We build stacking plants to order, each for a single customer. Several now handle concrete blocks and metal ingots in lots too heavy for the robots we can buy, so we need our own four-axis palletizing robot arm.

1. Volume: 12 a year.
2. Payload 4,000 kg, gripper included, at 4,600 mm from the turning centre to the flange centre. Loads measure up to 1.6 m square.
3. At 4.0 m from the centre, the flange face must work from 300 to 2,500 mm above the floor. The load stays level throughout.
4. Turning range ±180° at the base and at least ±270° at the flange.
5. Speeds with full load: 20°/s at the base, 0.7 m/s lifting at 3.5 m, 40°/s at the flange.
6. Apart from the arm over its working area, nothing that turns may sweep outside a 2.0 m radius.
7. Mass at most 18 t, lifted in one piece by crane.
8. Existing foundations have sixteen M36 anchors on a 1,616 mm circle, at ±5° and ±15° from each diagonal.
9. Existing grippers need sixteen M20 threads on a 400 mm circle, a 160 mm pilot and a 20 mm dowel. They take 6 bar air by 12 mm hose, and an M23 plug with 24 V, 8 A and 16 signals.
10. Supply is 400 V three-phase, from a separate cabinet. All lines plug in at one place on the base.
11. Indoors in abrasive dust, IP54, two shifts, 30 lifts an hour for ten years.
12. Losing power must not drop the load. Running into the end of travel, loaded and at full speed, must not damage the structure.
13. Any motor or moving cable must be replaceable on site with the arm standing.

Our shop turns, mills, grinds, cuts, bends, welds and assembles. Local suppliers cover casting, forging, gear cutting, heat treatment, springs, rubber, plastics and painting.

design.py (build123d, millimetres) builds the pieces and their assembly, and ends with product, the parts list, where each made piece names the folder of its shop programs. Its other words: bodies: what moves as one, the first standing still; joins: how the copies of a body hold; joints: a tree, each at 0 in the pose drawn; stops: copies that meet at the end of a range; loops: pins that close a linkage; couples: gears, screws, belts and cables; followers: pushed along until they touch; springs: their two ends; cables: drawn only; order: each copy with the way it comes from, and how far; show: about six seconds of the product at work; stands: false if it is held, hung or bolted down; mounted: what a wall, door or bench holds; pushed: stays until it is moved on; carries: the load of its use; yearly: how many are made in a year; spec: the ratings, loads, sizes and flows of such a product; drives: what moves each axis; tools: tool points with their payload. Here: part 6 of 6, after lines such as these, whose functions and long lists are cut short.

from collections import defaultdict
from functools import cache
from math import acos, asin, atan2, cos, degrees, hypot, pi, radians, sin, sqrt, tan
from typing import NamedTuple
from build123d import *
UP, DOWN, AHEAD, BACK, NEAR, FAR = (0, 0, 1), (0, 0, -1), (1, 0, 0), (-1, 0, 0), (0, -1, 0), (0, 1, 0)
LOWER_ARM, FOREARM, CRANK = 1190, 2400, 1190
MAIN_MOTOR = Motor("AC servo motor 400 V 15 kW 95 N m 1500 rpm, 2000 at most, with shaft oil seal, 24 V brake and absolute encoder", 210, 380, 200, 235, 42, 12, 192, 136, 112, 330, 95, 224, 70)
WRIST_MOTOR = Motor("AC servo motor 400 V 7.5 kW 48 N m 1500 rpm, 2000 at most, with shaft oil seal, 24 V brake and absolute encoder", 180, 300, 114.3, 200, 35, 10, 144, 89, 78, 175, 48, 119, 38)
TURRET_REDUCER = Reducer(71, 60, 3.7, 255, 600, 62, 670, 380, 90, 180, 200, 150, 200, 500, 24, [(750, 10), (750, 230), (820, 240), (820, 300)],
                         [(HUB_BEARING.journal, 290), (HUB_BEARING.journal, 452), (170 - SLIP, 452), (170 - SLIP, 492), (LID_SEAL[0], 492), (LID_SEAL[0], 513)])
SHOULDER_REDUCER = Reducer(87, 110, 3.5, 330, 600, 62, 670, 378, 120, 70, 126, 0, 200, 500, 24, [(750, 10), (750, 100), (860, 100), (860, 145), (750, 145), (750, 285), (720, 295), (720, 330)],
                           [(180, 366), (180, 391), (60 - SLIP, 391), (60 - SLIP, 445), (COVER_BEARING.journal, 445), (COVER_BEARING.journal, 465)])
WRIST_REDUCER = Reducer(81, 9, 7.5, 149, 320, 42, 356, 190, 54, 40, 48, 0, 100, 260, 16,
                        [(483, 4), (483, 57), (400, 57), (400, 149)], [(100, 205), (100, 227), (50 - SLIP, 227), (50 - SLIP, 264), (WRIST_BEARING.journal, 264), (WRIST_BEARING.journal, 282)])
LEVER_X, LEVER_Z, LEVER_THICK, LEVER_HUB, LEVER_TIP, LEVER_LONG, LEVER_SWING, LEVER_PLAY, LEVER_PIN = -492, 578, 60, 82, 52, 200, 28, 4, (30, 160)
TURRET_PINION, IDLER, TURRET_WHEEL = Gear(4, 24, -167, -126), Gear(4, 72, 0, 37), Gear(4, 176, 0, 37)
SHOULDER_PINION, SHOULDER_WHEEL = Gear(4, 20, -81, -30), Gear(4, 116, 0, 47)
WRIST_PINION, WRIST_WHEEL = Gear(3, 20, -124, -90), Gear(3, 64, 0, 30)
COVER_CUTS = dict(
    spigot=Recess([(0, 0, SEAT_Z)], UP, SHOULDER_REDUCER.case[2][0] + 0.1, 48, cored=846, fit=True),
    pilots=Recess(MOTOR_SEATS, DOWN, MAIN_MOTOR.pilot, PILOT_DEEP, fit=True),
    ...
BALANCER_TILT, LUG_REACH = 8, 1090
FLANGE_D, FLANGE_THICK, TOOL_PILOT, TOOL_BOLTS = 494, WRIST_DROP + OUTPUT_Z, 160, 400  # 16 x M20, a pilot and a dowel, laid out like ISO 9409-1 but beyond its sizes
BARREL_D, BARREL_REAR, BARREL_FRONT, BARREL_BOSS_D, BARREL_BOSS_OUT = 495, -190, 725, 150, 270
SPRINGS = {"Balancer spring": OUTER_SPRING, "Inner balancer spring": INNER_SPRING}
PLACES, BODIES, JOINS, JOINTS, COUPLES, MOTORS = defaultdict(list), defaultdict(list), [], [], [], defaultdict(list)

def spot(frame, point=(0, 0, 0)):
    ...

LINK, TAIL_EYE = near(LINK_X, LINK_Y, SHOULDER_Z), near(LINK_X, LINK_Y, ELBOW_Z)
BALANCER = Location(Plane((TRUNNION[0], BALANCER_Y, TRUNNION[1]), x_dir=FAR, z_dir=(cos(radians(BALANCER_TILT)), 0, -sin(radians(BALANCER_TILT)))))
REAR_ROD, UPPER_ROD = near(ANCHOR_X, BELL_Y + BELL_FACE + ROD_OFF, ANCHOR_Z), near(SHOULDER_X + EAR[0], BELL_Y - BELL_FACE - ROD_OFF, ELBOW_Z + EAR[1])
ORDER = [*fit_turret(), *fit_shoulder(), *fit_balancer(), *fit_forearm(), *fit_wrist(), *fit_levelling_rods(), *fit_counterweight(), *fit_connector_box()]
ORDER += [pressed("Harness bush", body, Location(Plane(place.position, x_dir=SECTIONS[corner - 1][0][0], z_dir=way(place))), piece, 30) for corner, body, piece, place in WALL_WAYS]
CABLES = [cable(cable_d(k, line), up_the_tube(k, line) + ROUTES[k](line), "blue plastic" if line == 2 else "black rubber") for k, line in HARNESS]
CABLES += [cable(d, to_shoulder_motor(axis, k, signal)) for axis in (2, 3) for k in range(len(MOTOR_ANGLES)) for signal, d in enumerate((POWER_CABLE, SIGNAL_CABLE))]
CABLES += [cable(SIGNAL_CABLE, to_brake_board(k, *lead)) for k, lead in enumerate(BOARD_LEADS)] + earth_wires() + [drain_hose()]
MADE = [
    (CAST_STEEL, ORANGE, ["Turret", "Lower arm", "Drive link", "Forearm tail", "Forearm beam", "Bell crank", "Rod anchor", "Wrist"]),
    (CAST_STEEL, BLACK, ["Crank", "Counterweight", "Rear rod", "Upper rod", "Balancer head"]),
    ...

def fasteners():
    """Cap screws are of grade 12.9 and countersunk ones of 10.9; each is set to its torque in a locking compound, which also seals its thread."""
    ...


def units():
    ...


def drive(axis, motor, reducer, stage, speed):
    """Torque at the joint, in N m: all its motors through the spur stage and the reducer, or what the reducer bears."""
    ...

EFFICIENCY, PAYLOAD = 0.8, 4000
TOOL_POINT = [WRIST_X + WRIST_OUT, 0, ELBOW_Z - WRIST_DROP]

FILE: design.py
product = {
    "name": "Four-axis palletizing robot, 4000 kg",
    "yearly": 12,
    "pieces": {name: {"folder": name.lower().replace(" ", "_"), "material": material, "finish": finish} for material, finish, names in MADE for name in names} | fasteners() | units(),
    "bodies": dict(BODIES),
    "joins": JOINS,
    "joints": JOINTS,
    "loops": [{"between": ["drive link", "forearm"], "at": spot(TAIL_EYE), "axis": list(FAR)},
              {"between": ["rear rod", "bell crank"], "at": spot(REAR_ROD, (0, LOWER_ARM, 0)), "axis": list(FAR)},
              {"between": ["upper rod", "wrist"], "at": spot(UPPER_ROD, (FOREARM, 0, 0)), "axis": list(FAR)},
              {"between": ["piston", "lower arm"], "at": spot(BALANCER, (0, 0, LUG_REACH)), "axis": list(FAR)}],  # the rod end's ball can also lean
    "couples": COUPLES,
    "stops": [{"joint": "stop lever", "at": 2 * k * LEVER_SWING, "between": ["Stop lever-1", f"Crush slug-{k + 1}"]} for k in range(2)],
    "followers": [{"joint": "stop lever", "between": ["Stop lever-1", "Turret-1"], "pushed": True}],
    "springs": [{"copy": f"{name}-1", "from": ["piston", spot(BALANCER, (0, 0, size.seat))], "to": ["barrel", spot(BALANCER, (0, 0, BARREL_FRONT))]} for name, size in SPRINGS.items()],
    # With axes 2 and 3 within 70 degrees of each other, weight and payload ask 79 kN m of axis 2, of which the balancer takes 29, and 89 kN m of axis 3.
    "drives": [drive(1, MAIN_MOTOR, TURRET_REDUCER, TURRET_WHEEL.teeth / TURRET_PINION.teeth, 22),
               *[drive(axis, MAIN_MOTOR, SHOULDER_REDUCER, SHOULDER_WHEEL.teeth / SHOULDER_PINION.teeth, 20) for axis in (2, 3)],
               drive(4, WRIST_MOTOR, WRIST_REDUCER, WRIST_WHEEL.teeth / WRIST_PINION.teeth, 45)],
    "tools": [{"on": "Tool flange-1", "at": TOOL_POINT, "payload_kg": PAYLOAD}],
    "carries": [{"on": ["Tool flange-1"], "newtons": round(9.81 * PAYLOAD)}],
    "cables": CABLES,
    "order": ORDER,
    "show": [{"move": {"axis 1": -40, "axis 2": 45, "axis 3": 42}, "seconds": 1.3}, {"move": {"axis 2": 5, "axis 3": 5}, "seconds": 1.0},
             {"move": {"axis 1": 140, "axis 4": -180}, "seconds": 1.8}, {"move": {"axis 2": 30, "axis 3": 55}, "seconds": 1.0},
             {"move": {"axis 1": 0, "axis 2": 0, "axis 3": 0, "axis 4": 0}, "seconds": 1.5}],
    "stands": False,
    "mounted": ["Base-1"],
    "spec": {"grams": 15_000_000, "volts": 400, "ip": 54, "mates": [["Tool flange-1", f"PCD {TOOL_BOLTS}"]]},
}
